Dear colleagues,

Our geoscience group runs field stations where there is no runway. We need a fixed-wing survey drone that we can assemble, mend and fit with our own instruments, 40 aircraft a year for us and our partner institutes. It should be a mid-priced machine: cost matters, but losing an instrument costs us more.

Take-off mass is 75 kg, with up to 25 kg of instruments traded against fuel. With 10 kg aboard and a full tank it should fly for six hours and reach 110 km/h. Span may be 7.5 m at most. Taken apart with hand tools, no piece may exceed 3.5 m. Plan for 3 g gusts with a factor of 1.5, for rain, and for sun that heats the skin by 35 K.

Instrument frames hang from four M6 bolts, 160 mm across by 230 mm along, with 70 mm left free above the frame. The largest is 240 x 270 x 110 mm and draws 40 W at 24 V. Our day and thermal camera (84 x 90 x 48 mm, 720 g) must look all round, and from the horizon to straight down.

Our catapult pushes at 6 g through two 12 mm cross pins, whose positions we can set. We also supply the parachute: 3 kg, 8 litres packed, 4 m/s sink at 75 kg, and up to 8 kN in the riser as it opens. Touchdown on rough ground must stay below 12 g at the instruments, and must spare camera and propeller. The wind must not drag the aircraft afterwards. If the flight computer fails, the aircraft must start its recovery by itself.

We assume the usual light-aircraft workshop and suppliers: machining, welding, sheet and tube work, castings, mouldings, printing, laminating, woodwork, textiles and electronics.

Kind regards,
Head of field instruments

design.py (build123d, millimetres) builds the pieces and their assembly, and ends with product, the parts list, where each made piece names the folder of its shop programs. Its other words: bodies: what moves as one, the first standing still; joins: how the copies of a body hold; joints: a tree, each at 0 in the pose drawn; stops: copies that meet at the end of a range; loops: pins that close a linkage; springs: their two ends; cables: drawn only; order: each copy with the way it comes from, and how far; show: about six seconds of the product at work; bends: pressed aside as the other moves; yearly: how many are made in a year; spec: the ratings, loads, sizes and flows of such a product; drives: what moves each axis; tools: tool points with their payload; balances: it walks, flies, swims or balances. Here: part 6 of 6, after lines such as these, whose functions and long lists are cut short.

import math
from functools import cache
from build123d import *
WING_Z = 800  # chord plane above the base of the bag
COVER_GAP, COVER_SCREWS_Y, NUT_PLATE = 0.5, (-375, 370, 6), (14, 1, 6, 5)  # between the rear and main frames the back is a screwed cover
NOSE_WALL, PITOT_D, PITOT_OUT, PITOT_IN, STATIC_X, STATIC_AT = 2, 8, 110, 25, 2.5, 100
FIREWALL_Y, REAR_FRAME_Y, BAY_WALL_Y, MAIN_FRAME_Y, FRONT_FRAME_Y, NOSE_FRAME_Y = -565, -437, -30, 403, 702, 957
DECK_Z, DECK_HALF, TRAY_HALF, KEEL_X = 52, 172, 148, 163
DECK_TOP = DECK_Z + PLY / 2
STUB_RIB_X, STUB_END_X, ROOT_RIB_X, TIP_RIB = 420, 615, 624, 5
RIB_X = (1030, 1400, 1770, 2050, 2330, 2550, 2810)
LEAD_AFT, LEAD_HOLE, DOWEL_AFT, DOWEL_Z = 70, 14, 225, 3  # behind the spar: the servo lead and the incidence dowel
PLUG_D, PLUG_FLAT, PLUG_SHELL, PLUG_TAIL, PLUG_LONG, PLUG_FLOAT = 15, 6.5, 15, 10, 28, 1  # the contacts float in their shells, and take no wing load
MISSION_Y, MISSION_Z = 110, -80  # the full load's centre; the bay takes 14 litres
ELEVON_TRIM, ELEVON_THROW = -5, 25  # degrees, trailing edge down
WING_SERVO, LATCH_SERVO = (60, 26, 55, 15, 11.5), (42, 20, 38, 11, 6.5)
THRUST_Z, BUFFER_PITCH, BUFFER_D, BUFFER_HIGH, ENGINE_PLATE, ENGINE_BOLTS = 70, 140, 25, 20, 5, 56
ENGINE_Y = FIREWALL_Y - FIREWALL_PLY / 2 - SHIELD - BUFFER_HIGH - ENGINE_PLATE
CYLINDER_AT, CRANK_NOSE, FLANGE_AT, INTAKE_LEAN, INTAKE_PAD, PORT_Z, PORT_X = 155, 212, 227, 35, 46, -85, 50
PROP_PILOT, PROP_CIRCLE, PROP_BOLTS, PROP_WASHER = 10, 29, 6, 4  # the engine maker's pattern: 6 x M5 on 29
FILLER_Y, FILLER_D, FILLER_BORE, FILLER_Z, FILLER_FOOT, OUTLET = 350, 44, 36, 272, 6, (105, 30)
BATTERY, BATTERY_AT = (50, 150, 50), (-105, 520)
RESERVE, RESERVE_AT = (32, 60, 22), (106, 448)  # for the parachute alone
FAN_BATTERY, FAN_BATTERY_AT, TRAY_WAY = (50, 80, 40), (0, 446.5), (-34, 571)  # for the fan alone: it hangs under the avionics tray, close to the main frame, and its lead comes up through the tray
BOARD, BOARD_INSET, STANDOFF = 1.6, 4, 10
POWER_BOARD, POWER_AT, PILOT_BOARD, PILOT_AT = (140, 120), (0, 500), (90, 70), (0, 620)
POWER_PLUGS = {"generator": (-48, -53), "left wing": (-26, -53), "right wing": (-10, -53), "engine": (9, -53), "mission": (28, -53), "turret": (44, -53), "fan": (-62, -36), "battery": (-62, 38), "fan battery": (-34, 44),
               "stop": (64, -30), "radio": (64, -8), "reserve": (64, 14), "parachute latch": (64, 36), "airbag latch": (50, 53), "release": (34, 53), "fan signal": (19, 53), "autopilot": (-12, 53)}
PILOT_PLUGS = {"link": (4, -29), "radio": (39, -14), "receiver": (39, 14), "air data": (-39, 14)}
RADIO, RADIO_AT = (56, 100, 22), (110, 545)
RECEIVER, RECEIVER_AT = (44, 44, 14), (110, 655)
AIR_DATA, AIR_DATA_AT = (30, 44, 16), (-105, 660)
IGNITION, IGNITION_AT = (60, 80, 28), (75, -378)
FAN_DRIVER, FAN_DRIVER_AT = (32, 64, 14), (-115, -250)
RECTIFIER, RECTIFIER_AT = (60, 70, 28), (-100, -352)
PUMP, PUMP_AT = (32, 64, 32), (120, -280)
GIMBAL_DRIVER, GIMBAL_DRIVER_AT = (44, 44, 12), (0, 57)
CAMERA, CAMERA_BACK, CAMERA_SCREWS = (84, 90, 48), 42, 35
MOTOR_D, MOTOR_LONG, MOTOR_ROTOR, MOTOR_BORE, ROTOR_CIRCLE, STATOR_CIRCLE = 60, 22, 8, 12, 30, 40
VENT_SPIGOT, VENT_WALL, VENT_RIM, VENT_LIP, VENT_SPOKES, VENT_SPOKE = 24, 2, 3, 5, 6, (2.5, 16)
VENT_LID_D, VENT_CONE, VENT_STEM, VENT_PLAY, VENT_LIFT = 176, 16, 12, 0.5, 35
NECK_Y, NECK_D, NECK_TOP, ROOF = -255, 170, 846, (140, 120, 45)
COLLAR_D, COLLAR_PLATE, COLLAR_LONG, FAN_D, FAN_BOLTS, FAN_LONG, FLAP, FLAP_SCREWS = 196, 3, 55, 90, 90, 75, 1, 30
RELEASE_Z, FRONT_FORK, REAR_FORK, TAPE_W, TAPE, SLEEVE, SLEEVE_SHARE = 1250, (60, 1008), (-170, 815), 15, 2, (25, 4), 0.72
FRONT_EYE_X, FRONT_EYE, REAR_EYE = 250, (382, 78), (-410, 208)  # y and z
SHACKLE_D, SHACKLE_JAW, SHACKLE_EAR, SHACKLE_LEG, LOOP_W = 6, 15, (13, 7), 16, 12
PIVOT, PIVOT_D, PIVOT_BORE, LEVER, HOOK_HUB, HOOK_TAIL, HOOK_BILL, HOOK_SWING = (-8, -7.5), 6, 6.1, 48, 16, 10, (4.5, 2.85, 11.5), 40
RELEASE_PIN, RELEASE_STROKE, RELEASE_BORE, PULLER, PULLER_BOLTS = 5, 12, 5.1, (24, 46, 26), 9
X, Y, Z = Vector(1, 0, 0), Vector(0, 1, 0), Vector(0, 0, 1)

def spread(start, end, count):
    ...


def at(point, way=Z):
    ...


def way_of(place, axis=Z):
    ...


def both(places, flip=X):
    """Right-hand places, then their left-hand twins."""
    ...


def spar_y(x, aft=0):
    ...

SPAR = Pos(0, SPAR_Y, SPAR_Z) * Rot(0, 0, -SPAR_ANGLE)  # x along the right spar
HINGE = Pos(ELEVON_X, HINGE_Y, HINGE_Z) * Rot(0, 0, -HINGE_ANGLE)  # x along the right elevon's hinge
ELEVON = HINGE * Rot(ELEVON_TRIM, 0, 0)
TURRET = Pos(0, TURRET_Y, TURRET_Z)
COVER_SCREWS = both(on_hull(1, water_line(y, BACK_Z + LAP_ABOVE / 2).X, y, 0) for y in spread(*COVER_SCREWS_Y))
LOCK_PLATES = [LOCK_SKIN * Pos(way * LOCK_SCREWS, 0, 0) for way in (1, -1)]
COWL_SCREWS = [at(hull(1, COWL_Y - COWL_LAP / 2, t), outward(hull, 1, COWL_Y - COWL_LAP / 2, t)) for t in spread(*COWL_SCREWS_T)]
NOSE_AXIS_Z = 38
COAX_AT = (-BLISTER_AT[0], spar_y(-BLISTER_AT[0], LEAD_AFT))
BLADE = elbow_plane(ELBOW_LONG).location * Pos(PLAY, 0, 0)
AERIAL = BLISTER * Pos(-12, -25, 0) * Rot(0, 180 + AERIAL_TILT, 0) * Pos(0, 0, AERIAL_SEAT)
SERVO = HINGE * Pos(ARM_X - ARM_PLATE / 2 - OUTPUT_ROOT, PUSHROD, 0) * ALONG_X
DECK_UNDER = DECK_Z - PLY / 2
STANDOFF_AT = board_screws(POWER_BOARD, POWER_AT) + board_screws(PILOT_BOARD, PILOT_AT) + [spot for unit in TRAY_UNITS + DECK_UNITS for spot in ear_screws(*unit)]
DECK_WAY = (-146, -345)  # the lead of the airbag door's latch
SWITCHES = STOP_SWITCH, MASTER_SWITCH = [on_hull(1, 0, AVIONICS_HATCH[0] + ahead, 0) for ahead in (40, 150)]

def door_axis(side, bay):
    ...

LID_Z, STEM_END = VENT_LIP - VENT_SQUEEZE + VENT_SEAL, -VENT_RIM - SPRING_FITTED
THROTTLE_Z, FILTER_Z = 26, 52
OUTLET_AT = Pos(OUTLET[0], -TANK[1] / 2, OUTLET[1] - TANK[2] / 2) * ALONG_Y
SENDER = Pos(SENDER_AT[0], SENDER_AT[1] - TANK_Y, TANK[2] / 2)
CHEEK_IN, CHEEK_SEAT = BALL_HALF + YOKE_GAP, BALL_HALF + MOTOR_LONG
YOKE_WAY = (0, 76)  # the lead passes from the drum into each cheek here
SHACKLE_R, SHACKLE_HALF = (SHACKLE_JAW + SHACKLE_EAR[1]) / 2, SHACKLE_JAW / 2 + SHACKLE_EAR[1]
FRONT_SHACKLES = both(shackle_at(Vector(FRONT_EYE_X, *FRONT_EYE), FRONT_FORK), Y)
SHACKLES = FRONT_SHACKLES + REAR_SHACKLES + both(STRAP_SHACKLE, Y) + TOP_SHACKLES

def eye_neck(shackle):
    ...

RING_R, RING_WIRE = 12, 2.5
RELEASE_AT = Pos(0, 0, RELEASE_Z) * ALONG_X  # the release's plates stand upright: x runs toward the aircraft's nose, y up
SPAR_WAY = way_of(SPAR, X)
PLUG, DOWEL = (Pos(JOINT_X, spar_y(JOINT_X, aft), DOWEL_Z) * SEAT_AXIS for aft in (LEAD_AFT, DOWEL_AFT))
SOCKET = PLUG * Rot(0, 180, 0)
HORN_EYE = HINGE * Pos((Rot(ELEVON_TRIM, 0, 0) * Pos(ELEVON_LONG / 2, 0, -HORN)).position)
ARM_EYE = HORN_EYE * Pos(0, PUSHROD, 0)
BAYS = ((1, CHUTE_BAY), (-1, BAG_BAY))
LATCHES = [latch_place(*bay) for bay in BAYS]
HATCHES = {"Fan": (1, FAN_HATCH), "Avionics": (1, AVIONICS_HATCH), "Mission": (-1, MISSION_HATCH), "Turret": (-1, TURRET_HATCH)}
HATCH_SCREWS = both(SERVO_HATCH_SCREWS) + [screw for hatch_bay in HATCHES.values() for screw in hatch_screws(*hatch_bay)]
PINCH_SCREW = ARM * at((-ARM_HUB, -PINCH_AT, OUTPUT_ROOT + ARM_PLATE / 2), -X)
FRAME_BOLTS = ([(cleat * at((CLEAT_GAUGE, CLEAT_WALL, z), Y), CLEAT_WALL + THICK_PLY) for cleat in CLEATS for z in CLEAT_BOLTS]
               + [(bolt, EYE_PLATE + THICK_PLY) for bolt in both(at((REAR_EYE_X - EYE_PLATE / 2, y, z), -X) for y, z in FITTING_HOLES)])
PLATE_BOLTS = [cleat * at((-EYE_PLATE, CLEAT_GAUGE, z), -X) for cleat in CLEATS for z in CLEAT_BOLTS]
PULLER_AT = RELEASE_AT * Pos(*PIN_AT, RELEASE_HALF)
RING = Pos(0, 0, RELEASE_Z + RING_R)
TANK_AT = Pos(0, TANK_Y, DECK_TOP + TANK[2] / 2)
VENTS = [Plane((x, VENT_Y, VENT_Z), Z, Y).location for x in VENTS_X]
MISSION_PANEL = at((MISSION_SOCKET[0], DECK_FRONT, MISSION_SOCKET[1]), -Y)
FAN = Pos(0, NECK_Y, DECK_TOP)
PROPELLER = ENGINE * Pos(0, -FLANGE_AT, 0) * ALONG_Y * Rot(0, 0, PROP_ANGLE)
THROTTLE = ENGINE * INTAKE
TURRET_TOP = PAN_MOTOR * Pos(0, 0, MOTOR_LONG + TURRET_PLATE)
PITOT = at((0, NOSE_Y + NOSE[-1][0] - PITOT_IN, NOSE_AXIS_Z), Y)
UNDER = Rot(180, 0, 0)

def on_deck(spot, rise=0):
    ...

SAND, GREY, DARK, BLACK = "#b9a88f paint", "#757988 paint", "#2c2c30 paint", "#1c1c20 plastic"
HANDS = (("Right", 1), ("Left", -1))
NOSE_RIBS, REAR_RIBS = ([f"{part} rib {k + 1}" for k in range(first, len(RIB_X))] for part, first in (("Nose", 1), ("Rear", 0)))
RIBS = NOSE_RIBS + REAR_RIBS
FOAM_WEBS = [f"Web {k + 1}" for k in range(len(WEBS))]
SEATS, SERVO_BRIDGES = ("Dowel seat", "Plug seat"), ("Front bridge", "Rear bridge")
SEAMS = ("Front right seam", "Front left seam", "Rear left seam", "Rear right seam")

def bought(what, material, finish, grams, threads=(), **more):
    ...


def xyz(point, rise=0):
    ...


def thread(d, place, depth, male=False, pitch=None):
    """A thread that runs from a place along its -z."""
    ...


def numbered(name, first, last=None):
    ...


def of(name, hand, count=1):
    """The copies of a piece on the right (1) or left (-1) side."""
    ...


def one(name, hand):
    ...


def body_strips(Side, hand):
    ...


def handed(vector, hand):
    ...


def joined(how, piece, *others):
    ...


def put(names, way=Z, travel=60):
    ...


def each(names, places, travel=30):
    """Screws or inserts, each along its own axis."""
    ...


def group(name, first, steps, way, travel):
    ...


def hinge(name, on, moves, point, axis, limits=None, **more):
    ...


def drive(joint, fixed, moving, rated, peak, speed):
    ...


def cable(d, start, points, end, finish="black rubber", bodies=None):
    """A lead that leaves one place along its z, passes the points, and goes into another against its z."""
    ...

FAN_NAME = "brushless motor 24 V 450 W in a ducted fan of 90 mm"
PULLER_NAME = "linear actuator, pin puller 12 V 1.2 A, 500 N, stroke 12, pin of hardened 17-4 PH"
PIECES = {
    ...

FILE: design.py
    "Fan rotor": bought(FAN_NAME, "PA6-GF30", BLACK, 60),
    **{name: bought("worm-drive band clamp 160 to 180", "stainless steel", "stainless steel", 45) for name in ("Band clamp", "Vent clamp")},
    "Right bag strap": bought("webbing 50 x 2 with a folded sewn eye, cut to length", "fabric", "#1c1c20 fabric", 60),
    "Left bag strap": bought("webbing 50 x 2 with a folded sewn eye, cut to length", "fabric", "#1c1c20 fabric", 60),
    "Recess tie": bought("webbing 50 x 1.2, cut to length", "fabric", "#1c1c20 fabric", 10),
    **{name: bought("piping cord 12 mm, cut to length", "fabric", "#4a2434 fabric", 12) for name in SEAMS},
    "Shackle": bought("forged wide D-shackle 6 mm, 16 kN: bow", "stainless steel", "stainless steel", 24, [thread(6, at((-SHACKLE_JAW / 2, 0, 0), X), SHACKLE_EAR[1])]),
    "Shackle pin": bought("socket-head pin M6 for a wide D-shackle", "stainless steel", "stainless steel", 9, [thread(6, Pos(0, 0, SHACKLE_EAR[1] + 1 - 2 * SHACKLE_HALF), SHACKLE_EAR[1] + 1, True)]),
    "Shackle spacer": bought("spacer 10 x 6.2 x 4.8", "PA6", "white plastic", 0.3),
    "Front bridle": bought("two-leg aramid webbing sling 15 x 2, 12 kN, with sewn eyes and cable sleeve", "fabric", "#1c1c20 fabric", 85),
    "Rear bridle": bought("two-leg aramid webbing sling 15 x 2, 12 kN, with sewn eyes", "fabric", "#1c1c20 fabric", 40),
    "Pin puller": bought(PULLER_NAME, "aluminium", "black paint", 100),
    "Release pin": bought(PULLER_NAME, "stainless steel", "stainless steel", 9),
    "Riser ring": bought("forged parachute ring 19 x 5, 11 kN", "stainless steel", "stainless steel", 12),
}

BODIES = {
    "airframe": ["Right lower shell-1", "Back shell-1"],
    "propeller": ["Crankshaft-1", "Propeller-1", "Propeller washer-1", *numbered("Propeller bolt", 1, PROP_BOLTS)],
    "butterfly": ["Butterfly-1"],
    "fan rotor": ["Fan rotor-1"],
    "turret yoke": ["Turret drum-1", "Gimbal rotor-1", "Gimbal stator-2", "Slip ring rotor-1", "Tilt axle-1", "Axle grommet-1", "Tilt bearing inner ring-1", *numbered("Turret cheek", 1, 2), *numbered("Turret insert", 1, 4),
                    "Pan lip-1", *numbered("Tilt lip", 1, 2), *numbered("Cheek grommet", 1, 2), *numbered("Cheek screw", 1, 4), *numbered("Motor screw", 5, 8), *numbered("Motor screw", 13, 20)],
    "camera ball": ["Right ball half-1", "Left ball half-1", "Gimbal rotor-2", "Tilt bearing outer ring-1", "Camera-1", "Day window-1", "Thermal window-1", *numbered("Turret insert", 5, 7),
                    "Ball gasket-1", "Drier-1", *numbered("Half screw", 1, 3), *numbered("Camera screw", 1, 2), *numbered("Motor screw", 9, 12)],
    "parachute latch": ["Latch servo output-1", "Latch tongue-1", "Output washer-3", "Output screw-3"],
    "airbag latch": ["Latch servo output-2", "Latch tongue-2", "Output washer-4", "Output screw-4"],
    "parachute door": ["Parachute door-1"],
    "airbag door": ["Airbag door-1"],
    "release pin": ["Release pin-1"],
    "release hook": ["Release hook-1"],
}

JOINTS = [
    hinge("propeller", "airframe", "propeller", PROPELLER.position, -Y),
    hinge("throttle", "airframe", "butterfly", (THROTTLE * Pos(0, 0, THROTTLE_Z)).position, way_of(THROTTLE, X), [0, 75]),
    hinge("fan", "airframe", "fan rotor", FAN.position, Z),
    hinge("pan", "airframe", "turret yoke", TURRET.position, Z),
    hinge("tilt", "turret yoke", "camera ball", TURRET.position, X, [-110, 20]),
    hinge("parachute latch", "airframe", "parachute latch", LATCHES[0].position, Z, [0, 90]),
    hinge("airbag latch", "airframe", "airbag latch", LATCHES[1].position, Z, [0, 90]),
    # Let go by its latch, the upper door is lifted by the packed canopy's pilot chute and blown back
    hinge("parachute door", "airframe", "parachute door", door_axis(*BAYS[0]), -X, [0, 180], holds_by="load"),
    hinge("airbag door", "airframe", "airbag door", door_axis(*BAYS[1]), -X, [0, 180], holds_by=["Bag crown-1", "Airbag door-1"]),
    {"name": "release", "type": "slide", "on": "airframe", "moves": "release pin", "at": xyz(PULLER_AT.position, WING_Z), "axis": xyz(way_of(PULLER_AT)), "range": [0, RELEASE_STROKE]},
    hinge("release hook", "airframe", "release hook", (RELEASE_AT * Pos(*PIVOT)).position, X, [0, HOOK_SWING], after={"release": RELEASE_STROKE}, holds_by="load"),
]

DRIVES = [
    drive("propeller", "Engine-1", "Crankshaft-1", 7, 7.5, 39000),
    drive("throttle", "Throttle body-1", "Butterfly-1", 0.5, 1, 300),
    drive("fan", "Fan duct-1", "Fan rotor-1", 0.15, 0.25, 150000),
    drive("pan", "Gimbal stator-1", "Gimbal rotor-1", 0.4, 0.6, 90),
    drive("tilt", "Gimbal stator-2", "Gimbal rotor-2", 0.4, 0.6, 90),
    drive("parachute latch", "Latch servo-1", "Latch servo output-1", 1, 2, 300),
    drive("airbag latch", "Latch servo-2", "Latch servo output-2", 1, 2, 300),
    drive("release", "Pin puller-1", "Release pin-1", 500, 600, 12),
]

LOWER_SHELLS, BELLY = [f"{Side} lower shell-1" for Side, _ in HANDS], [f"{place} belly strip-1" for place in ("Rear", "Middle", "Front")]
FRAMES = ["Firewall-1", "Rear frame-1", "Main frame-1", "Front frame-1", "Nose frame-1"]

# Each body hatch's six screws and inserts, after the eight of the servo hatches
HATCH_NUMBERS = {name: (9 + 6 * k, 14 + 6 * k) for k, name in enumerate(HATCHES)}

JOINS = [
    *joined("glue", *LOWER_SHELLS),
    *(join for shell in LOWER_SHELLS for join in joined("glue", shell, *BELLY, "Airbag bay-1", "Mission coaming-1", "Turret coaming-1", "Bay wall-1", *FRAMES)),
    *joined("glue", "Back shell-1", "Avionics coaming-1", *FRAMES[2:]),
    *joined("glue", "Tail shell-1", *FRAMES[:2]),
    *joined("glue", "Deck cover-1", "Parachute tub-1", "Fan coaming-1", "Filler cup-1"),
    *joined("glue", "Avionics coaming-1", "Avionics seal-1"),
    *joined("glue", "Deck-1", "Keel-1", "Keel-2", "Bay wall-1", "Rear frame-1", "Main frame-1"),
    *joined("glue", "Rear frame-1", "Keel-1", "Keel-2"),
    *joined("glue", "Main frame-1", "Keel-1", "Keel-2", "Avionics tray-1"),
    *joined("glue", "Front frame-1", "Avionics tray-1", "Turret floor-1"),
    *joined("glue", "Nose frame-1", "Turret floor-1", "Nose cone-1"),
    *joined("glue", "Nose cone-1", "Pitot tube-1"),
    *joined("glue", "Cowl ring-1", *LOWER_SHELLS, "Tail shell-1"),
    *joined("glue", "Firewall-1", *numbered("Mount bush", 1, 4)),
    *joined("glue", "Deck-1", *numbered("Tank chock", 1, 2)),
    *joined("glue", "Avionics tray-1", *numbered("Battery chock", 1, 2)),
    *([f"Tank chock-{k}", f"Tank pad-{k}", "glue"] for k in (1, 2)), *joined("glue", "Main frame-1", *numbered("Tank pad", 3, 4)),
    *(join for k in (1, 2) for join in joined("crimp", f"Mission beam-{k}", *numbered("Rivet nut", 2 * k - 1, 2 * k))),
    *joined("glue", "Lower gusset-1", "Keel-1", "Keel-2", *numbered("Spar socket", 1, 2)),
    *joined("glue", "Upper gusset-1", "Keel-1", "Keel-2", *numbered("Spar socket", 1, 2)),
    *joined("press", "Upper gusset-1", *numbered("Wing lock nut", 1, 2)),
    # Every knurled insert is pushed in hot, and the nylon closes on it
    *(join for name, numbers in HATCH_NUMBERS.items() for join in joined("press", f"{name} coaming-1", *numbered("Hatch insert", *numbers))),
    *joined("press", "Cowl ring-1", *numbered("Cowl insert", 1, len(COWL_SCREWS))),
    *joined("press", "Airbag bay-1", *numbered("Latch insert", 1, 4)),
    *joined("glue", "Parachute tub-1", "Door pin-1"),
    *joined("glue", "Airbag bay-1", "Door pin-2"),
    *joined("press", "Filler cup-1", "Filler seal-1"),
    *joined("press", "Firewall-1", *numbered("Firewall grommet", 1, 4)),
    *joined("press", "Throttle body-1", "Air filter-1"),  # pushed on, then held by its own band clamp
    *joined("press", "Fuel tank-1", "Fuel cap-1", "Fuel outlet-1", "Level sender-1"),  # the cap's rubber is spread by a turn of its screw
    # These five straps close with hook and loop
    *joined("tie", "Tank strap-1", "Fuel tank-1", "Deck-1"),
    *joined("tie", "Tank strap-2", "Fuel tank-1", "Deck-1"),
    *joined("tie", "Battery strap-1", "Battery-1", "Avionics tray-1"),
    *joined("tie", "Reserve strap-1", "Reserve battery-1", "Avionics tray-1"),
    *joined("tie", "Fan battery strap-1", "Fan battery-1", "Avionics tray-1"),
    *joined("glue", "Turret plate-1", "Slip ring-1"),
    *joined("press", "Gimbal rotor-1", "Slip ring rotor-1"),
    *joined("press", "Turret drum-1", *numbered("Turret insert", 1, 4)),
    *joined("press", "Right ball half-1", *numbered("Turret insert", 5, 7)),
    *joined("glue", "Left ball half-1", "Tilt bearing outer ring-1"),
    *joined("press", "Tilt axle-1", "Tilt bearing inner ring-1", "Axle grommet-1"),
    *joined("glue", "Right ball half-1", "Day window-1", "Ball gasket-1", "Drier-1"),
    *joined("glue", "Turret drum-1", "Pan lip-1"),
    *(join for k in (1, 2) for join in ([f"Turret cheek-{k}", f"Tilt lip-{k}", "glue"], [f"Turret cheek-{k}", f"Cheek grommet-{k}", "press"])),
    *joined("glue", "Left ball half-1", "Thermal window-1"),
    *joined("glue", "Left lower skin-1", "Aerial blister-1"),
    *joined("sew", "Bag wall-1", "Bag crown-1", "Bag wear base-1"),
    *joined("sew", "Bag wear base-1", "Right bag strap-1", "Left bag strap-1"),
    *joined("sew", "Bag liner-1", "Bag wear base-1", "Recess roof-1", *(one(name, 1) for name in SEAMS)),
    *(join for tie in numbered("Recess tie", 1, 2) for join in joined("sew", tie, "Bag liner-1", "Bag crown-1")),
    *joined("press", "Hook pivot-1", *numbered("Release cheek", 1, 2)),
    *joined("clamp", "Bag crown-1", "Band clamp-1", "Bag collar-1"),
    *joined("press", "Bag collar-1", *numbered("Collar insert", 1, 4)),
]
LOOPS, SPRINGS = [], []
STOPS = [{"joint": f"{name} door", "at": angle, "between": [f"{name.capitalize()} door-1", bay]} for name, bay in (("parachute", "Parachute tub-1"), ("airbag", "Airbag bay-1")) for angle in (0, 180)]
STOPS += [{"joint": "release hook", "at": angle, "between": ["Release hook-1", "Release body-1"]} for angle in (0, HOOK_SWING)]
VENT_NAMES = ("right vent", "middle vent", "left vent")

for k, (name, vent) in enumerate(zip(VENT_NAMES, VENTS), 1):
    BODIES[name] = [f"Vent {part}-{k}" for part in ("lid", "seal", "insert", "retainer", "screw")]
    JOINTS.append({"name": name, "type": "slide", "on": "airframe", "moves": name, "at": xyz(vent.position), "axis": xyz(Y), "range": [0, VENT_LIFT], "holds_by": "load"})
    STOPS += [{"joint": name, "at": lift, "between": [f"Vent {part}-{k}", f"Vent seat-{k}"]} for lift, part in ((0, "seal"), (VENT_LIFT, "retainer"))]
    SPRINGS.append({"copy": f"Vent spring-{k}", "from": ["airframe", xyz(vent.position - Y * VENT_RIM)], "to": [name, xyz(vent.position + Y * STEM_END)]})
    JOINS += [*joined("clamp", "Bag wall-1", f"Vent clamp-{k}", f"Vent seat-{k}"), [f"Vent lid-{k}", f"Vent seal-{k}", "glue"], [f"Vent lid-{k}", f"Vent insert-{k}", "press"]]

for Side, hand in HANDS:
    side, axis = Side.lower(), handed(way_of(HINGE, X), hand) * hand
    balls, nuts, dowel_seats, plug_seats, tubes = (of(name, hand, 2) for name in ("Rod end ball", "Link nut", "Dowel seat", "Plug seat", "Elevon tube"))
    skins, ribs, bushes = of("Elevon skin", hand, 4), of("Elevon end rib", hand, 2), of("Hinge bush", hand, 4)
    BODIES[f"{side} elevon"] = [one("Elevon hub", hand), *skins, *tubes, *ribs, *bushes, one("Horn bolt", hand), balls[0], nuts[0]]
    BODIES[f"{side} servo arm"] = [one("Wing servo output", hand), one("Servo arm", hand), one("Pinch screw", hand), one("Output washer", hand), one("Output screw", hand), one("Arm bolt", hand), one("Arm washer", hand), balls[1], nuts[1]]
    BODIES[f"{side} pushrod"] = [one("Pushrod", hand), *of("Rod end", hand, 2), *of("Jam nut", hand, 2)]
    JOINTS += [
        hinge(f"{side} elevon", "airframe", f"{side} elevon", handed(HINGE.position, hand), axis, [-ELEVON_THROW - ELEVON_TRIM, ELEVON_THROW - ELEVON_TRIM]),
        hinge(f"{side} servo", "airframe", f"{side} servo arm", handed(SERVO.position, hand), axis),
        hinge(f"{side} pushrod", f"{side} servo arm", f"{side} pushrod", handed(ARM_EYE.position, hand), axis),
    ]
    LOOPS.append({"between": [f"{side} pushrod", f"{side} elevon"], "at": xyz(handed(HORN_EYE.position, hand), WING_Z), "axis": xyz(axis)})
    DRIVES.append(drive(f"{side} elevon", one("Wing servo", hand), one("Wing servo output", hand), 6, 12, 200))  # through arm, pushrod and horn
    bonded = [f"{Side} spar-1", f"{Side} nose strip-1", *(one(name, hand) for name in ("Root rib", "Strap anchor", *RIBS, *FOAM_WEBS, *SERVO_BRIDGES, "Tip rib", "Rear spar", "Inner hinge rib", "Outer hinge rib"))]
    JOINS += [
        *joined("glue", f"{Side} lower shell-1", *(one(name, hand) for name in ("Keel", "Stub rib", "Stub end rib")), *of("Lock nut plate", hand, 2)),
        *joined("glue", f"{Side} shoulder-1", f"{Side} lower shell-1", *FRAMES[:-1], one("Stub rib", hand), one("Stub end rib", hand)),
        *joined("glue", f"{Side} lap strip-1", f"{Side} shoulder-1", "Back shell-1", "Tail shell-1", *of("Nut plate", hand, COVER_SCREWS_Y[2])),
        *joined("glue", one("Spar socket", hand), one("Stub rib", hand), one("Stub end rib", hand)),
        *joined("glue", one("Stub end rib", hand), dowel_seats[0], plug_seats[0]),
        *joined("glue", one("Root rib", hand), dowel_seats[1], plug_seats[1], one("Wing joiner", hand)),
        [plug_seats[0], one("Wing socket", hand), "glue"], [plug_seats[1], one("Wing plug", hand), "glue"], [dowel_seats[1], one("Incidence dowel", hand), "glue"],
        *joined("glue", f"{Side} lower skin-1", f"{Side} upper skin-1", f"{Side} servo frame-1", f"{Side} tip skid-1", *bonded),
        *joined("glue", f"{Side} upper skin-1", *bonded),
        *joined("glue", f"{Side} spar-1", *(one(name, hand) for name in RIBS)),
        *joined("glue", one("Rear spar", hand), *(one(name, hand) for name in ("Inner hinge rib", "Middle hinge lug", "Outer hinge rib", *RIBS[-4:]))),
        *joined("glue", one("Keel", hand), one("Catapult hook", hand), one("Spar socket", hand), *numbered("Mission beam", 1, 2)),
        *(join for doubler in of("Keel doubler", hand, 2) for join in joined("glue", doubler, one("Keel", hand), one("Spar socket", hand), "Upper gusset-1", "Lower gusset-1", "Deck-1")),
        [one("Wing joiner", hand), one("Joiner nose", hand), "glue"], *joined("glue", one("Hinge rod", hand), one("Hinge stop", hand), one("Hinge nose", hand)),
        *(join for strip in body_strips(Side, hand) for join in joined("glue", strip, f"{Side} lower shell-1", f"{Side} shoulder-1")),
        *joined("glue", one("Winglet strip", hand), one("Winglet skin A", hand), one("Winglet skin B", hand)),
        *joined("glue", tubes[0], *skins[0::2]), *joined("glue", tubes[1], *skins[1::2]),
        *joined("press", one("Tip rib", hand), *of("Tip pin", hand, 2), *of("Winglet nut", hand, 2)),
        *joined("glue", f"{Side} winglet elbow-1", *of("Winglet bush", hand, 2)),
        [one("Servo arm", hand), one("Wing servo output", hand), "clamp"],
        *joined("press", f"{Side} servo frame-1", *of("Hatch insert", hand, 4)),
        *joined("glue", one("Elevon hub", hand), *skins, *bushes[2:]),
        *joined("glue", ribs[0], *skins[0::2], bushes[0]), *joined("glue", ribs[1], *skins[1::2], bushes[1]),
        [skins[0], skins[2], "glue"], [skins[1], skins[3], "glue"],
        *joined("glue", one("Winglet skin A", hand), one("Winglet skin B", hand), f"{Side} winglet elbow-1", one("Winglet cap", hand)),
        *joined("glue", one("Winglet skin B", hand), f"{Side} winglet elbow-1", one("Winglet cap", hand)),
        [one("Bridle fitting", hand), one("Keel", hand), "glue"],
        *joined("glue", one("Bridle rib", hand), f"{Side} lower shell-1", f"{Side} shoulder-1", "Upper gusset-1", "Lower gusset-1"),
    ]


def frame_steps():
    """Spar box, keels, deck and frames, with all that is screwed on from below."""
    steps = [put("Spar socket-1"), put("Spar socket-2"), *group("upper gusset", "Upper gusset-1", [put(numbered("Wing lock nut", 1, 2))], Z, 60)]
    for hand in (1, -1):
        way, bolts, nuts = handed(SPAR_WAY, hand), of("Gusset bolt", hand, 5), of("Gusset nut", hand, 5)
        inner, outer = of("Keel doubler", hand, 2)
        steps += [put(one("Socket core", hand), way, 620), put(bolts[:3], Z, 80), put(nuts[:3], -Z, 20), *(put(name, way, 520) for name in (inner, one("Keel", hand), outer)), put(bolts[3:], Z, 80), put(nuts[3:], -Z, 20)]
    steps += [put(numbered("Mission beam", 1, 2), Z, 30), put(numbered("Rivet nut", 1, 4), -Z, 20)]
    for hand in (1, -1):
        way = handed(SPAR_WAY, hand)
        steps += [put(one("Stub rib", hand), way, 240), put(one("Stub end rib", hand), way, 40), put([of(name, hand, 2)[0] for name in SEATS], -X * hand, 20), put(one("Wing socket", hand), way, 40)]
        steps += [put(one("Catapult hook", hand), X * hand, 20), put(of("Hook bolt", hand, 4), X * hand, 25), put(of("Hook washer", hand, 4), -X * hand, 15), put(of("Hook nut", hand, 4), -X * hand, 15)]
    steps += [put("Deck-1"), put("Bay wall-1", -Z, 260), put(numbered("Bridle fitting", 1, 2), -Y, 60), put(numbered("Bridle rib", 1, 2), Y, 40), put("Rear frame-1", -Y), put("Main frame-1", Y),
              *(put(name, Y) for name in ("Avionics tray-1", "Front frame-1", "Turret floor-1", "Nose frame-1")), put(numbered("Bridle cleat", 1, 4), Z, 80)]
    for k, (bolt, _) in enumerate(FRAME_BOLTS, 1):
        steps += [{"put": [f"Fitting bolt-{k}"], "path": [xyz(way_of(bolt) * 25), [0, 0, 250]]} if k in (5, 6) else put(f"Fitting bolt-{k}", way_of(bolt), 22),
                  put(f"Fitting washer-{k}", -way_of(bolt), 12), put(f"Fitting nut-{k}", -way_of(bolt), 12)]
    for k, bolt in enumerate(PLATE_BOLTS, 1):
        steps += [put(f"Cleat bolt-{k}", way_of(bolt), 18), put(f"Cleat nut-{k}", -way_of(bolt), 10)]
    return steps + [
        put(numbered("Tank chock", 1, 2) + numbered("Battery chock", 1, 2), Z, 20), put(numbered("Tank pad", 1, 2), Y, 10), put(numbered("Tank pad", 3, 4), -Y, 10),
        put("Mission socket-1", -Y, 30), put("Switch nut-3", Y, 20),
        put("Fan battery-1", -Z, 80), {"put": ["Fan battery strap-1"], "in_place": "tied"},  # the strap runs under the power board
        put(numbered("Standoff", 1, len(STANDOFF_AT))), put(numbered("Standoff screw", 1, len(STANDOFF_AT)), -Z, 15),
        put(["Power board-1", "Autopilot board-1", "Data radio-1", "Satellite receiver-1", "Air data sensor-1", "Engine controller-1", "Fan driver-1", "Rectifier-1", "Fuel pump-1"]), put(numbered("Board screw", 1, len(STANDOFF_AT))),
        put(numbered("Turret damper", 1, 4), -Z, 15), put(numbered("Damper nut", 1, 4), Z, 15), put(["Battery-1", "Reserve battery-1"], Z, 80), {"put": ["Battery strap-1", "Reserve strap-1"], "in_place": "tied"}]


def shoulder_steps(Side, hand):
    places = COVER_SCREWS[:COVER_SCREWS_Y[2]]
    plates = [put(name, -handed(way_of(place), hand), 10) for name, place in zip(of("Nut plate", hand, len(places)), places)]
    return group(f"{Side.lower()} shoulder", f"{Side} shoulder-1", [put(f"{Side} lap strip-1", -X * hand, 20), *plates], Z, 300)


def latch_steps(k, side):
    servo = [put(f"Latch tongue-{k}", Z * side, 15), put(f"Output washer-{k + 2}", Z * side, 15), put(f"Output screw-{k + 2}", Z * side, 15)]
    return [*group(f"latch {k}", [f"Latch servo-{k}", f"Latch servo output-{k}"], servo, Y * side, 40), put(numbered("Latch screw", 4 * k - 3, 4 * k), -Y * side, 15)]


def latch_plate_steps():
    """Up through the bay's mouth, and aft into its window."""
    built, _ = group("latch plate", "Latch plate-1", latch_steps(2, -1), Y, 0)
    return [built, {"put": ["@latch plate"], "path": [[0, 40, 0], [0, 0, -100]]}, put(numbered("Latch plate screw", 1, 4), Y, 15)]


def hatch_steps(name, piece, travel):
    first, last = HATCH_NUMBERS[name]
    return each(numbered(piece, first, last), HATCH_SCREWS[first - 1:], travel)


def coaming_steps(name):
    return group(f"{name.lower()} coaming", f"{name} coaming-1", hatch_steps(name, "Hatch insert", 12), -Z * HATCHES[name][0], 300)


def turret_steps():
    """The tilt bearing is pressed onto the bare axle, whose flange lies on the anvil. Its outer ring slides into the ball's seat, wet with epoxy, as the left cheek goes on."""
    axle = group("tilt axle", "Tilt axle-1", [put(["Tilt bearing inner ring-1", "Tilt bearing outer ring-1"], X, 15)], X, 40)
    ball = [put(numbered("Turret insert", 5, 7), -X, 15), put("Day window-1", Y, 10), put(["Gimbal stator-2", "Gimbal rotor-2"], X, 20), put(numbered("Motor screw", 9, 12), -X, 70),
            put("Drier-1", -X, 60), put("Camera-1", -X, 100), put(numbered("Camera screw", 1, 2), X, 40), put("Ball gasket-1", -X, 60),
            *group("left half", "Left ball half-1", [put("Thermal window-1", Y, 10)], -X, 60), put(numbered("Half screw", 1, 3), -X, 70)]
    return [put(numbered("Turret insert", 1, 2), X, 15), put(numbered("Turret insert", 3, 4), -X, 15), put("Pan lip-1", Z, 20), put(["Gimbal stator-1", "Gimbal rotor-1"], Z, 20), put(numbered("Motor screw", 5, 8), -Z, 80),
            *group("ball", "Right ball half-1", ball, -Z, 100), *group("right cheek", "Turret cheek-1", [put(["Tilt lip-1", "Cheek grommet-1"], -X, 15)], X, 40),
            put(numbered("Cheek screw", 1, 2) + numbered("Motor screw", 13, 16), X, 40),
            *group("left cheek", "Turret cheek-2", [*axle, put("Axle grommet-1", Z, 10), put(numbered("Motor screw", 17, 20), -X, 15), put(["Tilt lip-2", "Cheek grommet-2"], X, 15)], -X, 40),
            put(numbered("Cheek screw", 3, 4), -X, 40),
            *group("turret mount", "Turret plate-1", [put("Gimbal driver-1", Z, 20), put(numbered("Driver screw", 1, 2), -Z, 15)], Z, 20), put(numbered("Motor screw", 1, 4), Z, 15), put(["Slip ring-1", "Slip ring rotor-1"], Z, 25)]


def wing_steps(Side, hand):
    def way(place, axis=Z):
        return handed(way_of(place, axis), hand)

    side, out, aft, span = Side.lower(), X * hand, way(HINGE, -Y), way(HINGE, X)
    skins, ends, balls, jam_nuts = of("Elevon skin", hand, 4), of("Rod end", hand, 2), of("Rod end ball", hand, 2), of("Jam nut", hand, 2)
    hatch_places = HATCH_SCREWS[:4] if hand > 0 else HATCH_SCREWS[4:8]
    skeleton = [put(one("Wing joiner", hand), way(SPAR, -Y), 40), put(one("Joiner core", hand), way(SPAR, X), 400), put(one("Anchor cleat", hand), way(SPAR, Y), 20),
                put([*of("Joiner bolt", hand, 3), one("Anchor bolt", hand)], way(SPAR, Y), 45), put(of("Joiner nut", hand, 4), way(SPAR, -Y), 15),
                put(one("Root rib", hand), way(SPAR, -X), 350), put(one("Joiner nose", hand), way(SPAR, -X), 50), put([of(name, hand, 2)[1] for name in SEATS], out, 20), put([one("Incidence dowel", hand), one("Wing plug", hand)], way(SPAR, -X), 45),
                put([one(name, hand) for name in ("Strap anchor", *NOSE_RIBS)], way(SPAR, Y), 20), put(of("Anchor screw", hand, 2), way(SPAR, X), 20), put(of("Anchor nut", hand, 2), way(SPAR, -X), 10),
                put([one(name, hand) for name in REAR_RIBS], -Y, 40),
                put(one("Rear spar", hand), Z, 50), put([one(name, hand) for name in ("Inner hinge rib", "Middle hinge lug", "Outer hinge rib")], aft, 20)]
    bushes = of("Hinge bush", hand, 4)
    elevon = [put(bushes[2], -span, 35), put(bushes[3], span, 35), put(skins[:2], way(ELEVON, -Z), 50), put(of("Elevon end rib", hand, 2) + of("Elevon tube", hand, 2), way(ELEVON), 30), put(skins[2:], way(ELEVON), 30),
              put(bushes[0], -span, 10), put(bushes[1], span, 10)]
    servo = [put(one("Servo arm", hand), span, 15), put(one("Pinch screw", hand), way(PINCH_SCREW), 25), put(one("Output washer", hand), span, 15), put(one("Output screw", hand), span, 15), put(f"{Side} servo hatch-1", -Z, 45), put(of("Servo screw", hand, 4), -Z, 20)]
    pushrod = [put(jam_nuts[0], aft, 20), put(jam_nuts[1], -aft, 20), put([ends[0], balls[0]], aft, 20), put([ends[1], balls[1]], -aft, 20)]
    winglet = [put(one("Winglet skin B", hand), way(BLADE, -Z) * hand, 30), put([one("Winglet cap", hand), one("Winglet strip", hand)], way(BLADE) * hand, 30), put(one("Winglet skin A", hand), way(BLADE) * hand, 30),
               put(of("Winglet bush", hand, 2), out, 130)]
    blister = group("blister", "Aerial blister-1", [put("Aerial-1", way_of(AERIAL), 20), put("Aerial nut-1", -way_of(AERIAL), 15)], -Z, 30)
    return [*group(f"{side} servo frame", f"{Side} servo frame-1", each(of("Hatch insert", hand, 4), hatch_places, 12), Z, 50),
            *group(f"{side} skeleton", f"{Side} spar-1", skeleton, Z, 60), *group(f"{side} tip rib", one("Tip rib", hand), [put(of("Tip pin", hand, 2), out, 15), put(of("Winglet nut", hand, 2), -out, 10)], Z, 40),
            put([one(name, hand) for name in (*FOAM_WEBS, *SERVO_BRIDGES)]), put(f"{Side} nose strip-1", Z, 40), put(f"{Side} upper skin-1"),
            *group(f"{side} elevon", one("Elevon hub", hand), elevon, aft, 150), *group(f"{side} hinge rod", one("Hinge rod", hand), [put(one("Hinge stop", hand), span, 40), put(one("Hinge nose", hand), -span, 15)], span, 1270),
            *group(f"{side} servo", [one("Wing servo", hand), one("Wing servo output", hand)], servo, -Z, 45), *each(of("Hatch screw", hand, 4), hatch_places, 12),
            *group(f"{side} pushrod", one("Pushrod", hand), pushrod, -Z, 30), put(one("Arm washer", hand), -Z, 20), put([one("Horn bolt", hand), one("Arm bolt", hand)], span, 25), put(of("Link nut", hand, 2), -span, 12),
            *group(f"{side} winglet", f"{Side} winglet elbow-1", winglet, out, 30), put(of("Winglet screw", hand, 2), out, 130),
            put(f"{Side} tip skid-1", -Z, 30), *(blister if hand < 0 else [])]

def vent_steps(k):
    lid = group(f"vent lid {k}", f"Vent lid-{k}", [put(f"Vent seal-{k}", -Y, 80), put(f"Vent insert-{k}", -Y, 12)], Y, 90)
    return group(f"vent {k}", f"Vent seat-{k}", [*lid, put(f"Vent spring-{k}", -Y, 70), put(f"Vent retainer-{k}", -Y, 15), put(f"Vent screw-{k}", -Y, 15)], Y, 90)


def bag_steps():
    collar = [put(numbered("Collar insert", 1, 4), Z, 12), put("Valve flap-1", -Z), put("Flap bar-1", -Z), put(numbered("Flap screw", 1, 2), Z, 20), put(numbered("Flap nut", 1, 2), -Z)]
    return [*group("liner", "Bag liner-1", [put([one(name, 1) for name in SEAMS], -Z, 400)], Z, 460), put("Recess roof-1", Z, 20), put(numbered("Recess tie", 1, 2), Z, 60), put("Bag wall-1", -Z, 600), put("Bag crown-1", Z, 30),
            put(numbered("Vent clamp", 1, len(VENTS)), Y, 30), *(step for k in range(1, len(VENTS) + 1) for step in vent_steps(k)), put("Band clamp-1", Z, 40), *group("collar", "Bag collar-1", collar, Z, 70)]


def shackle_steps(k):
    return [put(f"Shackle-{k}", way_of(SHACKLES[k - 1]), 25), put(f"Shackle pin-{k}", way_of(SHACKLES[k - 1], X), 32)]


def release_steps():
    return [put("Riser ring-1", Y, 15), put("Release body-1", -Y, 60), put("Release cheek-1", X, 20), put("Release cheek-2", -X, 20), put("Hook pivot-1", X, 20), put(numbered("Release bolt", 1, 2), X, 25),
            put(numbered("Release nut", 1, 2), -X, 10), put(["Pin puller-1", "Release pin-1"], X, 20), put(numbered("Puller screw", 1, 2), X, 60), *shackle_steps(7), *shackle_steps(8)]


ORDER = [
    {"put": LOWER_SHELLS[:1]}, put(LOWER_SHELLS[1], -X, 20), put(BELLY, Z, 20),
    *(put(strip, Z, 30) for Side, hand in HANDS for strip in body_strips(Side, hand)),
    put(numbered("Lock nut plate", 1, 4), Z, 20), *group("airbag bay", "Airbag bay-1", [put(numbered("Latch insert", 1, 4), Y, 12)], Z, 160), *coaming_steps("Mission"), *coaming_steps("Turret"),
    *group("frame", "Lower gusset-1", frame_steps(), Z, 160),
    *group("firewall", "Firewall-1", [put("Heat shield-1", -Y, 20), put(numbered("Firewall grommet", 1, 4), -Y, 20), put(numbered("Mount bush", 1, 4), Y, 15)], Z, 120),
    *group("cowl ring", "Cowl ring-1", each(numbered("Cowl insert", 1, len(COWL_SCREWS)), COWL_SCREWS, 12), Z, 120),
    *(step for Side, hand in HANDS for step in shoulder_steps(Side, hand)),
    put("Tail shell-1", Z, 200), *group("back", "Back shell-1", coaming_steps("Avionics"), Z, 200), put("Avionics seal-1", Z, 20),
    *group("tank", "Fuel tank-1", [put("Fuel outlet-1", -Y, 20), put("Level sender-1", Z, 160)], Z, 260), {"put": numbered("Tank strap", 1, 2), "in_place": "tied"},
    *group("nose", "Nose cone-1", [put("Pitot tube-1", Y, 40)], Y, 30),
    *group("turret", "Turret drum-1", turret_steps(), -Z, 140), put(numbered("Damper screw", 1, 4), -Z, 120),
    put("Turret hatch-1", -Z, 170), *hatch_steps("Turret", "Hatch screw", 15), put("Mission hatch-1", -Z, 30), *hatch_steps("Mission", "Hatch screw", 15),
    *group("engine", ["Engine-1", "Crankshaft-1"], [put("Engine plate-1", Y, 20), put(numbered("Engine bolt", 1, 4), Y, 25), put(numbered("Engine buffer", 1, 4), Y, 25)], -Y, 130),
    *(put(numbered(name, 1, 4), -Y, 130) for name in ("Rebound buffer", "Snubbing washer", "Buffer bolt")),
    put("Silencer-1", X, 30), put(numbered("Flange screw", 1, 2), X, 110),
    put(["Throttle body-1", "Butterfly-1"], way_of(THROTTLE), 30), put(numbered("Flange screw", 3, 4), way_of(THROTTLE), 80), put("Air filter-1", way_of(THROTTLE), 30),
    put("Propeller-1", -Y), put("Propeller washer-1", -Y), put(numbered("Propeller bolt", 1, PROP_BOLTS), -Y),
    put("Engine cowl-1", Z, 280), *each(numbered("Cowl screw", 1, len(COWL_SCREWS)), COWL_SCREWS, 15),
    *latch_plate_steps(), put("Airbag door-1", -Z, 40), put("Door pin-2", X, 90),
    *(step for Side, hand in HANDS for step in group(f"{Side.lower()} wing", f"{Side} lower skin-1", wing_steps(Side, hand), handed(SPAR_WAY, hand), 360)),
    put(numbered("Wing lock washer", 1, 2), -Z, 30), put(numbered("Wing lock bolt", 1, 2), -Z, 100), put(numbered("Lock cover", 1, 2), -Z, 20), *each(numbered("Lock cover screw", 1, 4), both(LOCK_PLATES), 15),
    *group("bag", "Bag wear base-1", bag_steps(), -Z, 420),
    put(["Fan duct-1", "Fan rotor-1"], Z, 240), put(numbered("Fan screw", 1, 4), Z, 230),
    *group("deck cover", "Deck cover-1", [*group("parachute tub", "Parachute tub-1", latch_steps(1, 1), -Z, 300), *coaming_steps("Fan"), *group("filler cup", "Filler cup-1", [put("Filler seal-1", Z, 20)], -Z, 300)], Z, 300),
    *each(numbered("Cover screw", 1, len(COVER_SCREWS)), COVER_SCREWS, 15), put("Fuel cap-1"), put("Fan hatch-1", Z, 30),
    *group("avionics hatch", "Avionics hatch-1", [*each(["Stop switch-1", "Master switch-1"], SWITCHES), *each(numbered("Switch nut", 1, 2), [switch * UNDER for switch in SWITCHES])], Z, 50),
    *hatch_steps("Fan", "Hatch screw", 15), *hatch_steps("Avionics", "Hatch screw", 15),
    put("Parachute door-1", Z, 40), put("Door pin-1", X, 90),
    *(step for k in range(1, 7) for step in (put(numbered("Shackle spacer", 2 * k - 1, 2 * k), way_of(SHACKLES[k - 1]), 25), *shackle_steps(k))),
    *group("release", "Release hook-1", release_steps(), Z, 30),
    {"put": ["Front bridle-1", "Rear bridle-1", "Right bag strap-1", "Left bag strap-1"], "in_place": "threaded"},  # each sewn eye is slipped on its shackle before the pin goes in
]


def power_plug(name):
    return on_deck(POWER_AT, STANDOFF + BOARD) * Pos(*POWER_PLUGS[name])


def pilot_plug(name):
    return on_deck(PILOT_AT, STANDOFF + BOARD) * Pos(*PILOT_PLUGS[name])


def unit_plug(size, place, pole=0):
    return on_deck(place, size[2] + 4 + STANDOFF) * Pos(pole, 0, 0)


def above(place, high=20, x=0, y=0):
    return (place * Pos(x, y, high)).position


def trunk(hand, x, z, *stations):
    """Through the main frame and on along one side of the tank."""
    return [(hand * (x - 12), MAIN_FRAME_Y + 22, z + 4), *((hand * x, y, z) for y in (MAIN_FRAME_Y, MAIN_FRAME_Y - 40, *stations))]


def turned(place, hand):
    return at(handed(place.position, hand), handed(way_of(place), hand))


def into_stub(hand, z):
    """From the side of the tank, past the deck's edge and through the stub rib."""
    return [(hand * x, y, high + z) for x, y, high in ((174, 90, 72), (180, 52, 54), (192, 30, 24), (260, spar_y(260, LEAD_AFT), 5), *((x, spar_y(x, LEAD_AFT), DOWEL_Z) for x in (STUB_RIB_X, STUB_RIB_X + 100)))]


def along_ribs(hand, count, z):
    return [(hand * x, spar_y(x, LEAD_AFT), DOWEL_Z + z) for x in RIB_X[:count]]


SOCKET_BACK, PLUG_BACK = SOCKET * Pos(0, 0, PLUG_LONG), PLUG * Pos(0, 0, PLUG_LONG)
LATCH_BACKS = [latch * at((LATCH_SERVO[3] - LATCH_SERVO[0], 0, 12 - LATCH_SERVO[2]), -X) for latch in LATCHES]
GIMBAL_PLUG = TURRET_TOP * Pos(*GIMBAL_DRIVER_AT, GIMBAL_DRIVER[2] + 4)
LEG_FOOT, LEG_FORK = eye_neck(FRONT_SHACKLES[1]), Vector(0, *FRONT_FORK)
UP_THE_LEG = [LEG_FOOT + (LEG_FORK - LEG_FOOT) * share + (LEG_FORK - LEG_FOOT).cross(X).normalized() * (SLEEVE[1] / 2 + 1.6) + X * 4 for share in spread(0.03, 0.96, 12)]
INTO_CHEEK = ((3, 94), (10, 88.5), (34, 84), (49, YOKE_WAY[1] + 1), (CHEEK_IN - 1, YOKE_WAY[1]), (CHEEK_IN + 4, YOKE_WAY[1]))  # x and z, from the slip ring through a cheek's grommet
RISER_TOP = 4700

CABLES = [
    cable(6, at((BATTERY_AT[0] + BATTERY[0] / 2, BATTERY_AT[1] + 62, 88), X), [(-66, 572, 100), above(power_plug("battery"), 30, 0, 14)], power_plug("battery"), "red plastic"),
    cable(3, at((RESERVE_AT[0] - RESERVE[0] / 2, RESERVE_AT[1] + 24, 70), -X), [(78, 478, 84), above(power_plug("reserve"), 26, 6, -12)], power_plug("reserve")),
    cable(6, at((-12, FAN_BATTERY_AT[1] + FAN_BATTERY[1] / 2, DECK_UNDER - FAN_BATTERY[2] / 2), Y), [(-30, 548, 30), (*TRAY_WAY, DECK_Z), above(power_plug("fan battery"), 28, 0, 13)], power_plug("fan battery"), "red plastic"),
    cable(5, at((-50, ENGINE_Y - 25, THRUST_Z + 14), -X), [(-90, -612, 92), (-105, -585, 95), (-105, FIREWALL_Y, 95), (-96, -490, 112), (-84, REAR_FRAME_Y, 124), (-96, -385, 124)], unit_plug(RECTIFIER, RECTIFIER_AT, 4)),
    cable(6, power_plug("generator"), [above(power_plug("generator"), 34, -18, -8), *trunk(-1, 159, 91, 0, -240), (-132, -318, 120)], unit_plug(RECTIFIER, RECTIFIER_AT, -4), "red plastic"),
    cable(6, power_plug("fan"), [above(power_plug("fan"), 46, -10, -12), (-110, 432, 114), *trunk(-1, 151, 91, 0, -195)[1:], (-134, -230, 108)], unit_plug(FAN_DRIVER, FAN_DRIVER_AT, -4), "red plastic"),
    cable(2, power_plug("fan signal"), [above(power_plug("fan signal"), 52, -16, -30), (-100, 432, 122), *trunk(-1, 155, 96, 0, -195)[1:], (-128, -230, 106)], unit_plug(FAN_DRIVER, FAN_DRIVER_AT)),
    cable(5, unit_plug(FAN_DRIVER, FAN_DRIVER_AT, 5), [(-94, -251, 102), (-70, -254, 90)], at((-FAN_D / 2 - 2, NECK_Y, 80), -X)),
    cable(3.5, power_plug("airbag latch"), [above(power_plug("airbag latch"), 40, -20, -26), (-70, 434, 104), *trunk(-1, 163, 84, 0, -240), (-156, -318, 84), (*DECK_WAY, 62), (*DECK_WAY, 36), (-128, -376, -70), (-70, -385, -130)], LATCH_BACKS[1]),
    cable(3.5, power_plug("parachute latch"), [above(power_plug("parachute latch"), 44, 2, -24), (90, 450, 104), *trunk(1, 153, 92), (155, 335, 120), (151, 322, 180), (122, 312, 214), (70, 280, 226)], LATCH_BACKS[0]),
    cable(4, power_plug("engine"), [above(power_plug("engine"), 26, 14, -8), (90, 428, 92), *trunk(1, 161, 88, 0, -240), (146, -330, 114), (98, -368, 118)], unit_plug(IGNITION, IGNITION_AT, 6)),
    cable(4, power_plug("mission"), [above(power_plug("mission"), 24, 14, -2), (110, 440, 88), (152, 446, 76), (160, 450, 40), (146, 448, -22)], MISSION_PANEL * Pos(0, 0, -16) * UNDER),
    cable(3, unit_plug(IGNITION, IGNITION_AT, 2), [(88, -345, 122), (112, -300, 120)], unit_plug(PUMP, PUMP_AT)),
    cable(2.5, unit_plug(IGNITION, IGNITION_AT, 0), [(62, -355, 140), (0, -260, 200), (-44, -186, 236)], TANK_AT * SENDER * Pos(0, 0, 10)),
    cable(3, unit_plug(IGNITION, IGNITION_AT, -6), [(55, -395, 132), (30, REAR_FRAME_Y, 150), (0, FIREWALL_Y + 30, 175), (0, FIREWALL_Y - 10, 175), (8, -680, 158)], THROTTLE * at((-33, 12, THROTTLE_Z), Y)),
    cable(3, unit_plug(IGNITION, IGNITION_AT, -3), [(62, -398, 128), (40, REAR_FRAME_Y, 140), (5, FIREWALL_Y + 30, 172), (5, FIREWALL_Y - 10, 172), (2, -612, 150)], at((0, ENGINE_Y - 30, THRUST_Z + 52), Z)),
    cable(5, at((IGNITION_AT[0] - 30, IGNITION_AT[1], 80), -X), [(20, -392, 90), (5, REAR_FRAME_Y, 108), (0, -480, 60), (0, -520, -28), (0, FIREWALL_Y, -40), (-6, -610, -42), (-52, -690, -42), (-62, -735, -78), (-42, -750, -112)],
          at((-10, ENGINE_Y - CYLINDER_AT, THRUST_Z - 184), -X), "red plastic"),
    cable(9, TANK_AT * OUTLET_AT * Pos(0, 0, 14), [], at((PUMP_AT[0] - 9, PUMP_AT[1] + PUMP[1] / 2, 86), Y), "yellow plastic"),
    cable(6, at((PUMP_AT[0] + 6, PUMP_AT[1] - PUMP[1] / 2, 84), -Y), [(122, -360, 100), (100, -405, 122), (86, REAR_FRAME_Y, 126), (98, -500, 106), (105, FIREWALL_Y + 14, 95), (105, FIREWALL_Y - 20, 95), (76, -670, 108)], THROTTLE * at((0, 15, 30), Y), "yellow plastic"),
    cable(3.5, power_plug("stop"), [above(power_plug("stop"), 60), above(STOP_SWITCH, -70)], STOP_SWITCH * Pos(0, 0, -19.5) * UNDER),
    cable(2, at((BATTERY_AT[0], BATTERY_AT[1] + 55, DECK_TOP + BATTERY[2])), [(-80, 575, 146), above(MASTER_SWITCH, -56, -12)], MASTER_SWITCH * Pos(-3, 0, -19.5) * UNDER),
    cable(2, at((RESERVE_AT[0], RESERVE_AT[1] + 22, DECK_TOP + RESERVE[2])), [(92, 490, 132), above(MASTER_SWITCH, -56, 12)], MASTER_SWITCH * Pos(3, 0, -19.5) * UNDER),
    cable(4, power_plug("autopilot"), [above(power_plug("autopilot"), 22, 3, 9), above(pilot_plug("link"), 22, -3, -9)], pilot_plug("link")),
    cable(3, power_plug("radio"), [above(power_plug("radio"), 40, 8, 12), above(unit_plug(RADIO, RADIO_AT, -6), 20, -10, -8)], unit_plug(RADIO, RADIO_AT, -6)),
    cable(3, pilot_plug("radio"), [above(pilot_plug("radio"), 30, 14, -12), above(unit_plug(RADIO, RADIO_AT, -2), 20, -12, 12)], unit_plug(RADIO, RADIO_AT, -2)),
    cable(3, pilot_plug("receiver"), [above(pilot_plug("receiver"), 24, 14, 4), above(unit_plug(RECEIVER, RECEIVER_AT), 18, -14, -4)], unit_plug(RECEIVER, RECEIVER_AT)),
    cable(3, pilot_plug("air data"), [above(pilot_plug("air data"), 24, -14, 5), above(unit_plug(AIR_DATA, AIR_DATA_AT), 18, 14, -5)], unit_plug(AIR_DATA, AIR_DATA_AT)),
    *(cable(3, at((AIR_DATA_AT[0] + AIR_DATA[0] / 2, AIR_DATA_AT[1] + y, 73), X), [(-66 - y, 682, 88), (-55 - y, FRONT_FRAME_Y + 10, 96), (-35 - y, 850, 96), (x, NOSE_FRAME_Y, 60), (x, 1050, NOSE_AXIS_Z)], PITOT * Pos(x, 0, 0) * UNDER, "clear")
      for x, y in ((0, 8), (STATIC_X, 0))),  # pitot and static hoses
    cable(4, power_plug("turret"), [above(power_plug("turret"), 46, -6, 26), (-20, FRONT_FRAME_Y, 112), (-10, 820, 92), above(GIMBAL_PLUG, 28, -7, -12)], GIMBAL_PLUG * Pos(-6, 0, 0)),
    cable(2.5, unit_plug(RADIO, RADIO_AT, 2), [(100, 575, 122), (50, FRONT_FRAME_Y, 112), (14, 820, 92), above(GIMBAL_PLUG, 28, 7, -12)], GIMBAL_PLUG * Pos(6, 0, 0)),
    cable(3, GIMBAL_PLUG * Pos(-2, 0, 0), [above(GIMBAL_PLUG, 15, -2, -14), above(TURRET_TOP, 24, 0, 8)], TURRET_TOP * Pos(0, 0, 2)),
    cable(2.5, GIMBAL_PLUG * Pos(2, 0, 0), [above(GIMBAL_PLUG, 12, 14, -5), above(TURRET_TOP, 14, 52, 22), above(TURRET_TOP, -2, 54, 6), above(TURRET_TOP, -10, 45, 0)], TURRET_TOP * at((MOTOR_D / 2, 0, -10), X)),
    cable(2.5, TURRET_TOP * Pos(2, 0, -17) * UNDER, [above(TURRET, z, x) for x, z in (*INTO_CHEEK, (69, 66), (70, 46))], TURRET * Pos(70, 0, MOTOR_D / 2), bodies=["turret yoke"] * 10),
    cable(2.5, TURRET_TOP * Pos(-2, 0, -17) * UNDER, [above(TURRET, z, -x) for x, z in (*INTO_CHEEK, (69, 66), (65, 40), (65, 20), (65, 8), (58, 0))],
          TURRET * at((-CAMERA[0] / 2, 0, 0), -X), bodies=["turret yoke"] * 12 + ["camera ball"]),
    cable(3, power_plug("release"), [above(power_plug("release"), 58, -14, -26), (-112, 440, 128), (-160, 428, 92), (-176, 424, 45), (-205, 426, 10), (-238, 420, 12), (-FRONT_EYE_X, 412, 32), (-FRONT_EYE_X, 411, 66),
                                     *UP_THE_LEG, LEG_FORK + Vector(0, 12, 4), (16, 52, RELEASE_Z - 150), (32, 34, RELEASE_Z - 76)], PULLER_AT * at((PULLER[0] / 2, 0, 30), X)),
    cable(3, unit_plug(RADIO, RADIO_AT, 6), [(100, 520, 126), (-20, 432, 128), (-110, 426, 100), *trunk(-1, 152, 74, 160)[1:], *into_stub(-1, 4)], turned(SOCKET_BACK, -1)),
    cable(3, turned(PLUG_BACK, -1), [*along_ribs(-1, 1, -3), (40 - COAX_AT[0], spar_y(COAX_AT[0] - 40, LEAD_AFT), -2), (-COAX_AT[0], COAX_AT[1], -22), above(AERIAL, -34)], AERIAL * Pos(0, 0, -12) * UNDER),
    cable(5, RING * Pos(0, 0, RING_R + RING_WIRE), [], Pos(0, 0, RISER_TOP) * UNDER, "#4a5470 fabric"),  # the riser
]
for Side, hand in HANDS:
    plug = power_plug(f"{Side.lower()} wing")
    CABLES += [cable(4, plug, [above(plug, 17, hand * 12, -12), *trunk(hand, 159, 76, 160), *into_stub(hand, -1)], turned(SOCKET_BACK, hand)),
               cable(4, turned(PLUG_BACK, hand), along_ribs(hand, 5, 1.5), turned(SERVO * Pos(-8, 0, -WING_SERVO[2]) * UNDER, hand))]

product = {
    "name": "Tailless observation aircraft with parachute bridle and landing bag",
    "yearly": 40,
    "pieces": PIECES,
    "bodies": BODIES,
    "joins": JOINS,
    "joints": JOINTS,
    "loops": LOOPS,
    "stops": STOPS,
    "springs": SPRINGS,
    "bends": [[cloth, "Airbag door-1"] for cloth in ("Bag crown-1", "Bag liner-1", "Recess roof-1")],
    "drives": DRIVES,
    "tools": [{"on": "Mission beam-1", "at": xyz((0, MISSION_Y, MISSION_Z), WING_Z), "payload_kg": 25}],  # on both beams, traded against fuel
    "balances": True,
    # Bus: generator and rectifier, 25 V limited to 16 A, buffered by the 22.2 V battery behind a 30 A fuse; 27 A at most, while the fan runs.
    #   Fan driver 20 A, fused 25 A (fan lead), and from it the fan's motor. Radio 1 A, fused 2 A (radio lead), and from it the aerial.
    #   The 22.2 V fan battery, fused 25 A, feeds the fan lead too, through a switch that the recovery controller closes to run the fan, and that opens when its rail is off. Bus and fan battery each have a diode.
    # Switched bus: each wing's servo, 3 A peak, fused 4 A (wing leads, with their signals). Mission load 2 A, fused 3 A (mission lead, with its data line).
    #   Engine controller 1 A, fused 3 A (engine lead), and from it spark plug, throttle servo and injector, fuel pump, and the crank, head and fuel level sensors, which it reports.
    #   Gimbal driver 2 A, fused 3 A (turret lead), and from it the pan motor, and through the slip ring the tilt motor, both encoders and the camera.
    # Recovery rail: 12 V from a converter of 3 A or from the 11.1 V reserve battery, each through a diode. Both latch servos and the pin puller, each fused 2 A on its own lead.
    #   The recovery controller lives on this rail and reports bus, fan battery and reserve volts. On the autopilot's word, or if its heartbeat stops in flight, it kills the engine, opens the doors and starts the fan.
    # 5 V: a converter of 3 A for the autopilot (link lead), and from it, each fused, radio port, satellite receiver and air data sensor; 3.3 V is made on the autopilot.
    # The stop button (stop lead) closes: one pole turns off the switched bus, the other the recovery drives and the fan's signal. The master switch closes to put the main and reserve batteries to sleep, which also opens the fan battery's switch.
    #   So a broken lead or a loose plug of either leaves everything running. All small plugs latch.
    # The leads are laced into looms and tied to deck and frames
    "cables": CABLES,
    "order": ORDER,
    "show": [
        {"move": {"parachute door": 180, "throttle": 60, "propeller": 1080, "right elevon": 25, "left elevon": -18, "pan": 70, "tilt": -45}, "seconds": 1.5},
        {"move": {"parachute latch": 90, "propeller": 2520, "right elevon": -18, "left elevon": 25, "pan": -70, "tilt": -100}, "seconds": 1.5},
        {"move": {"parachute latch": 0, "throttle": 0, "propeller": 3240, "right elevon": -18, "left elevon": -18, "pan": 0, "tilt": 0}, "seconds": 1.2},
        {"move": {"parachute door": 0, "fan": 2160, "right elevon": 0, "left elevon": 0}, "seconds": 1.2},
        {"move": dict.fromkeys(VENT_NAMES, VENT_LIFT), "seconds": 0.3},
        {"move": {**dict.fromkeys(VENT_NAMES, 0), "release": RELEASE_STROKE}, "seconds": 1},
        {"move": {"release hook": HOOK_SWING}, "seconds": 0.3},
    ],
    # The dry mass is the sum of the pieces by rough densities, without leads, epoxy, paint, fuel, mission load and canopy.
    "spec": {"size": [6400, None, None], "grams": 48500, "volts": 24,
             "loads": [{"joint": f"{side} elevon", "newton_metres": 6} for side in ("right", "left")],
             "flows": [{"of": "petrol", "bar": 0.1, "in": xyz((0, FILLER_Y, FILLER_Z - 25), WING_Z), "out": xyz((TANK_AT * OUTLET_AT * Pos(0, 0, 12)).position, WING_Z), "bore": 3.5}]},
}
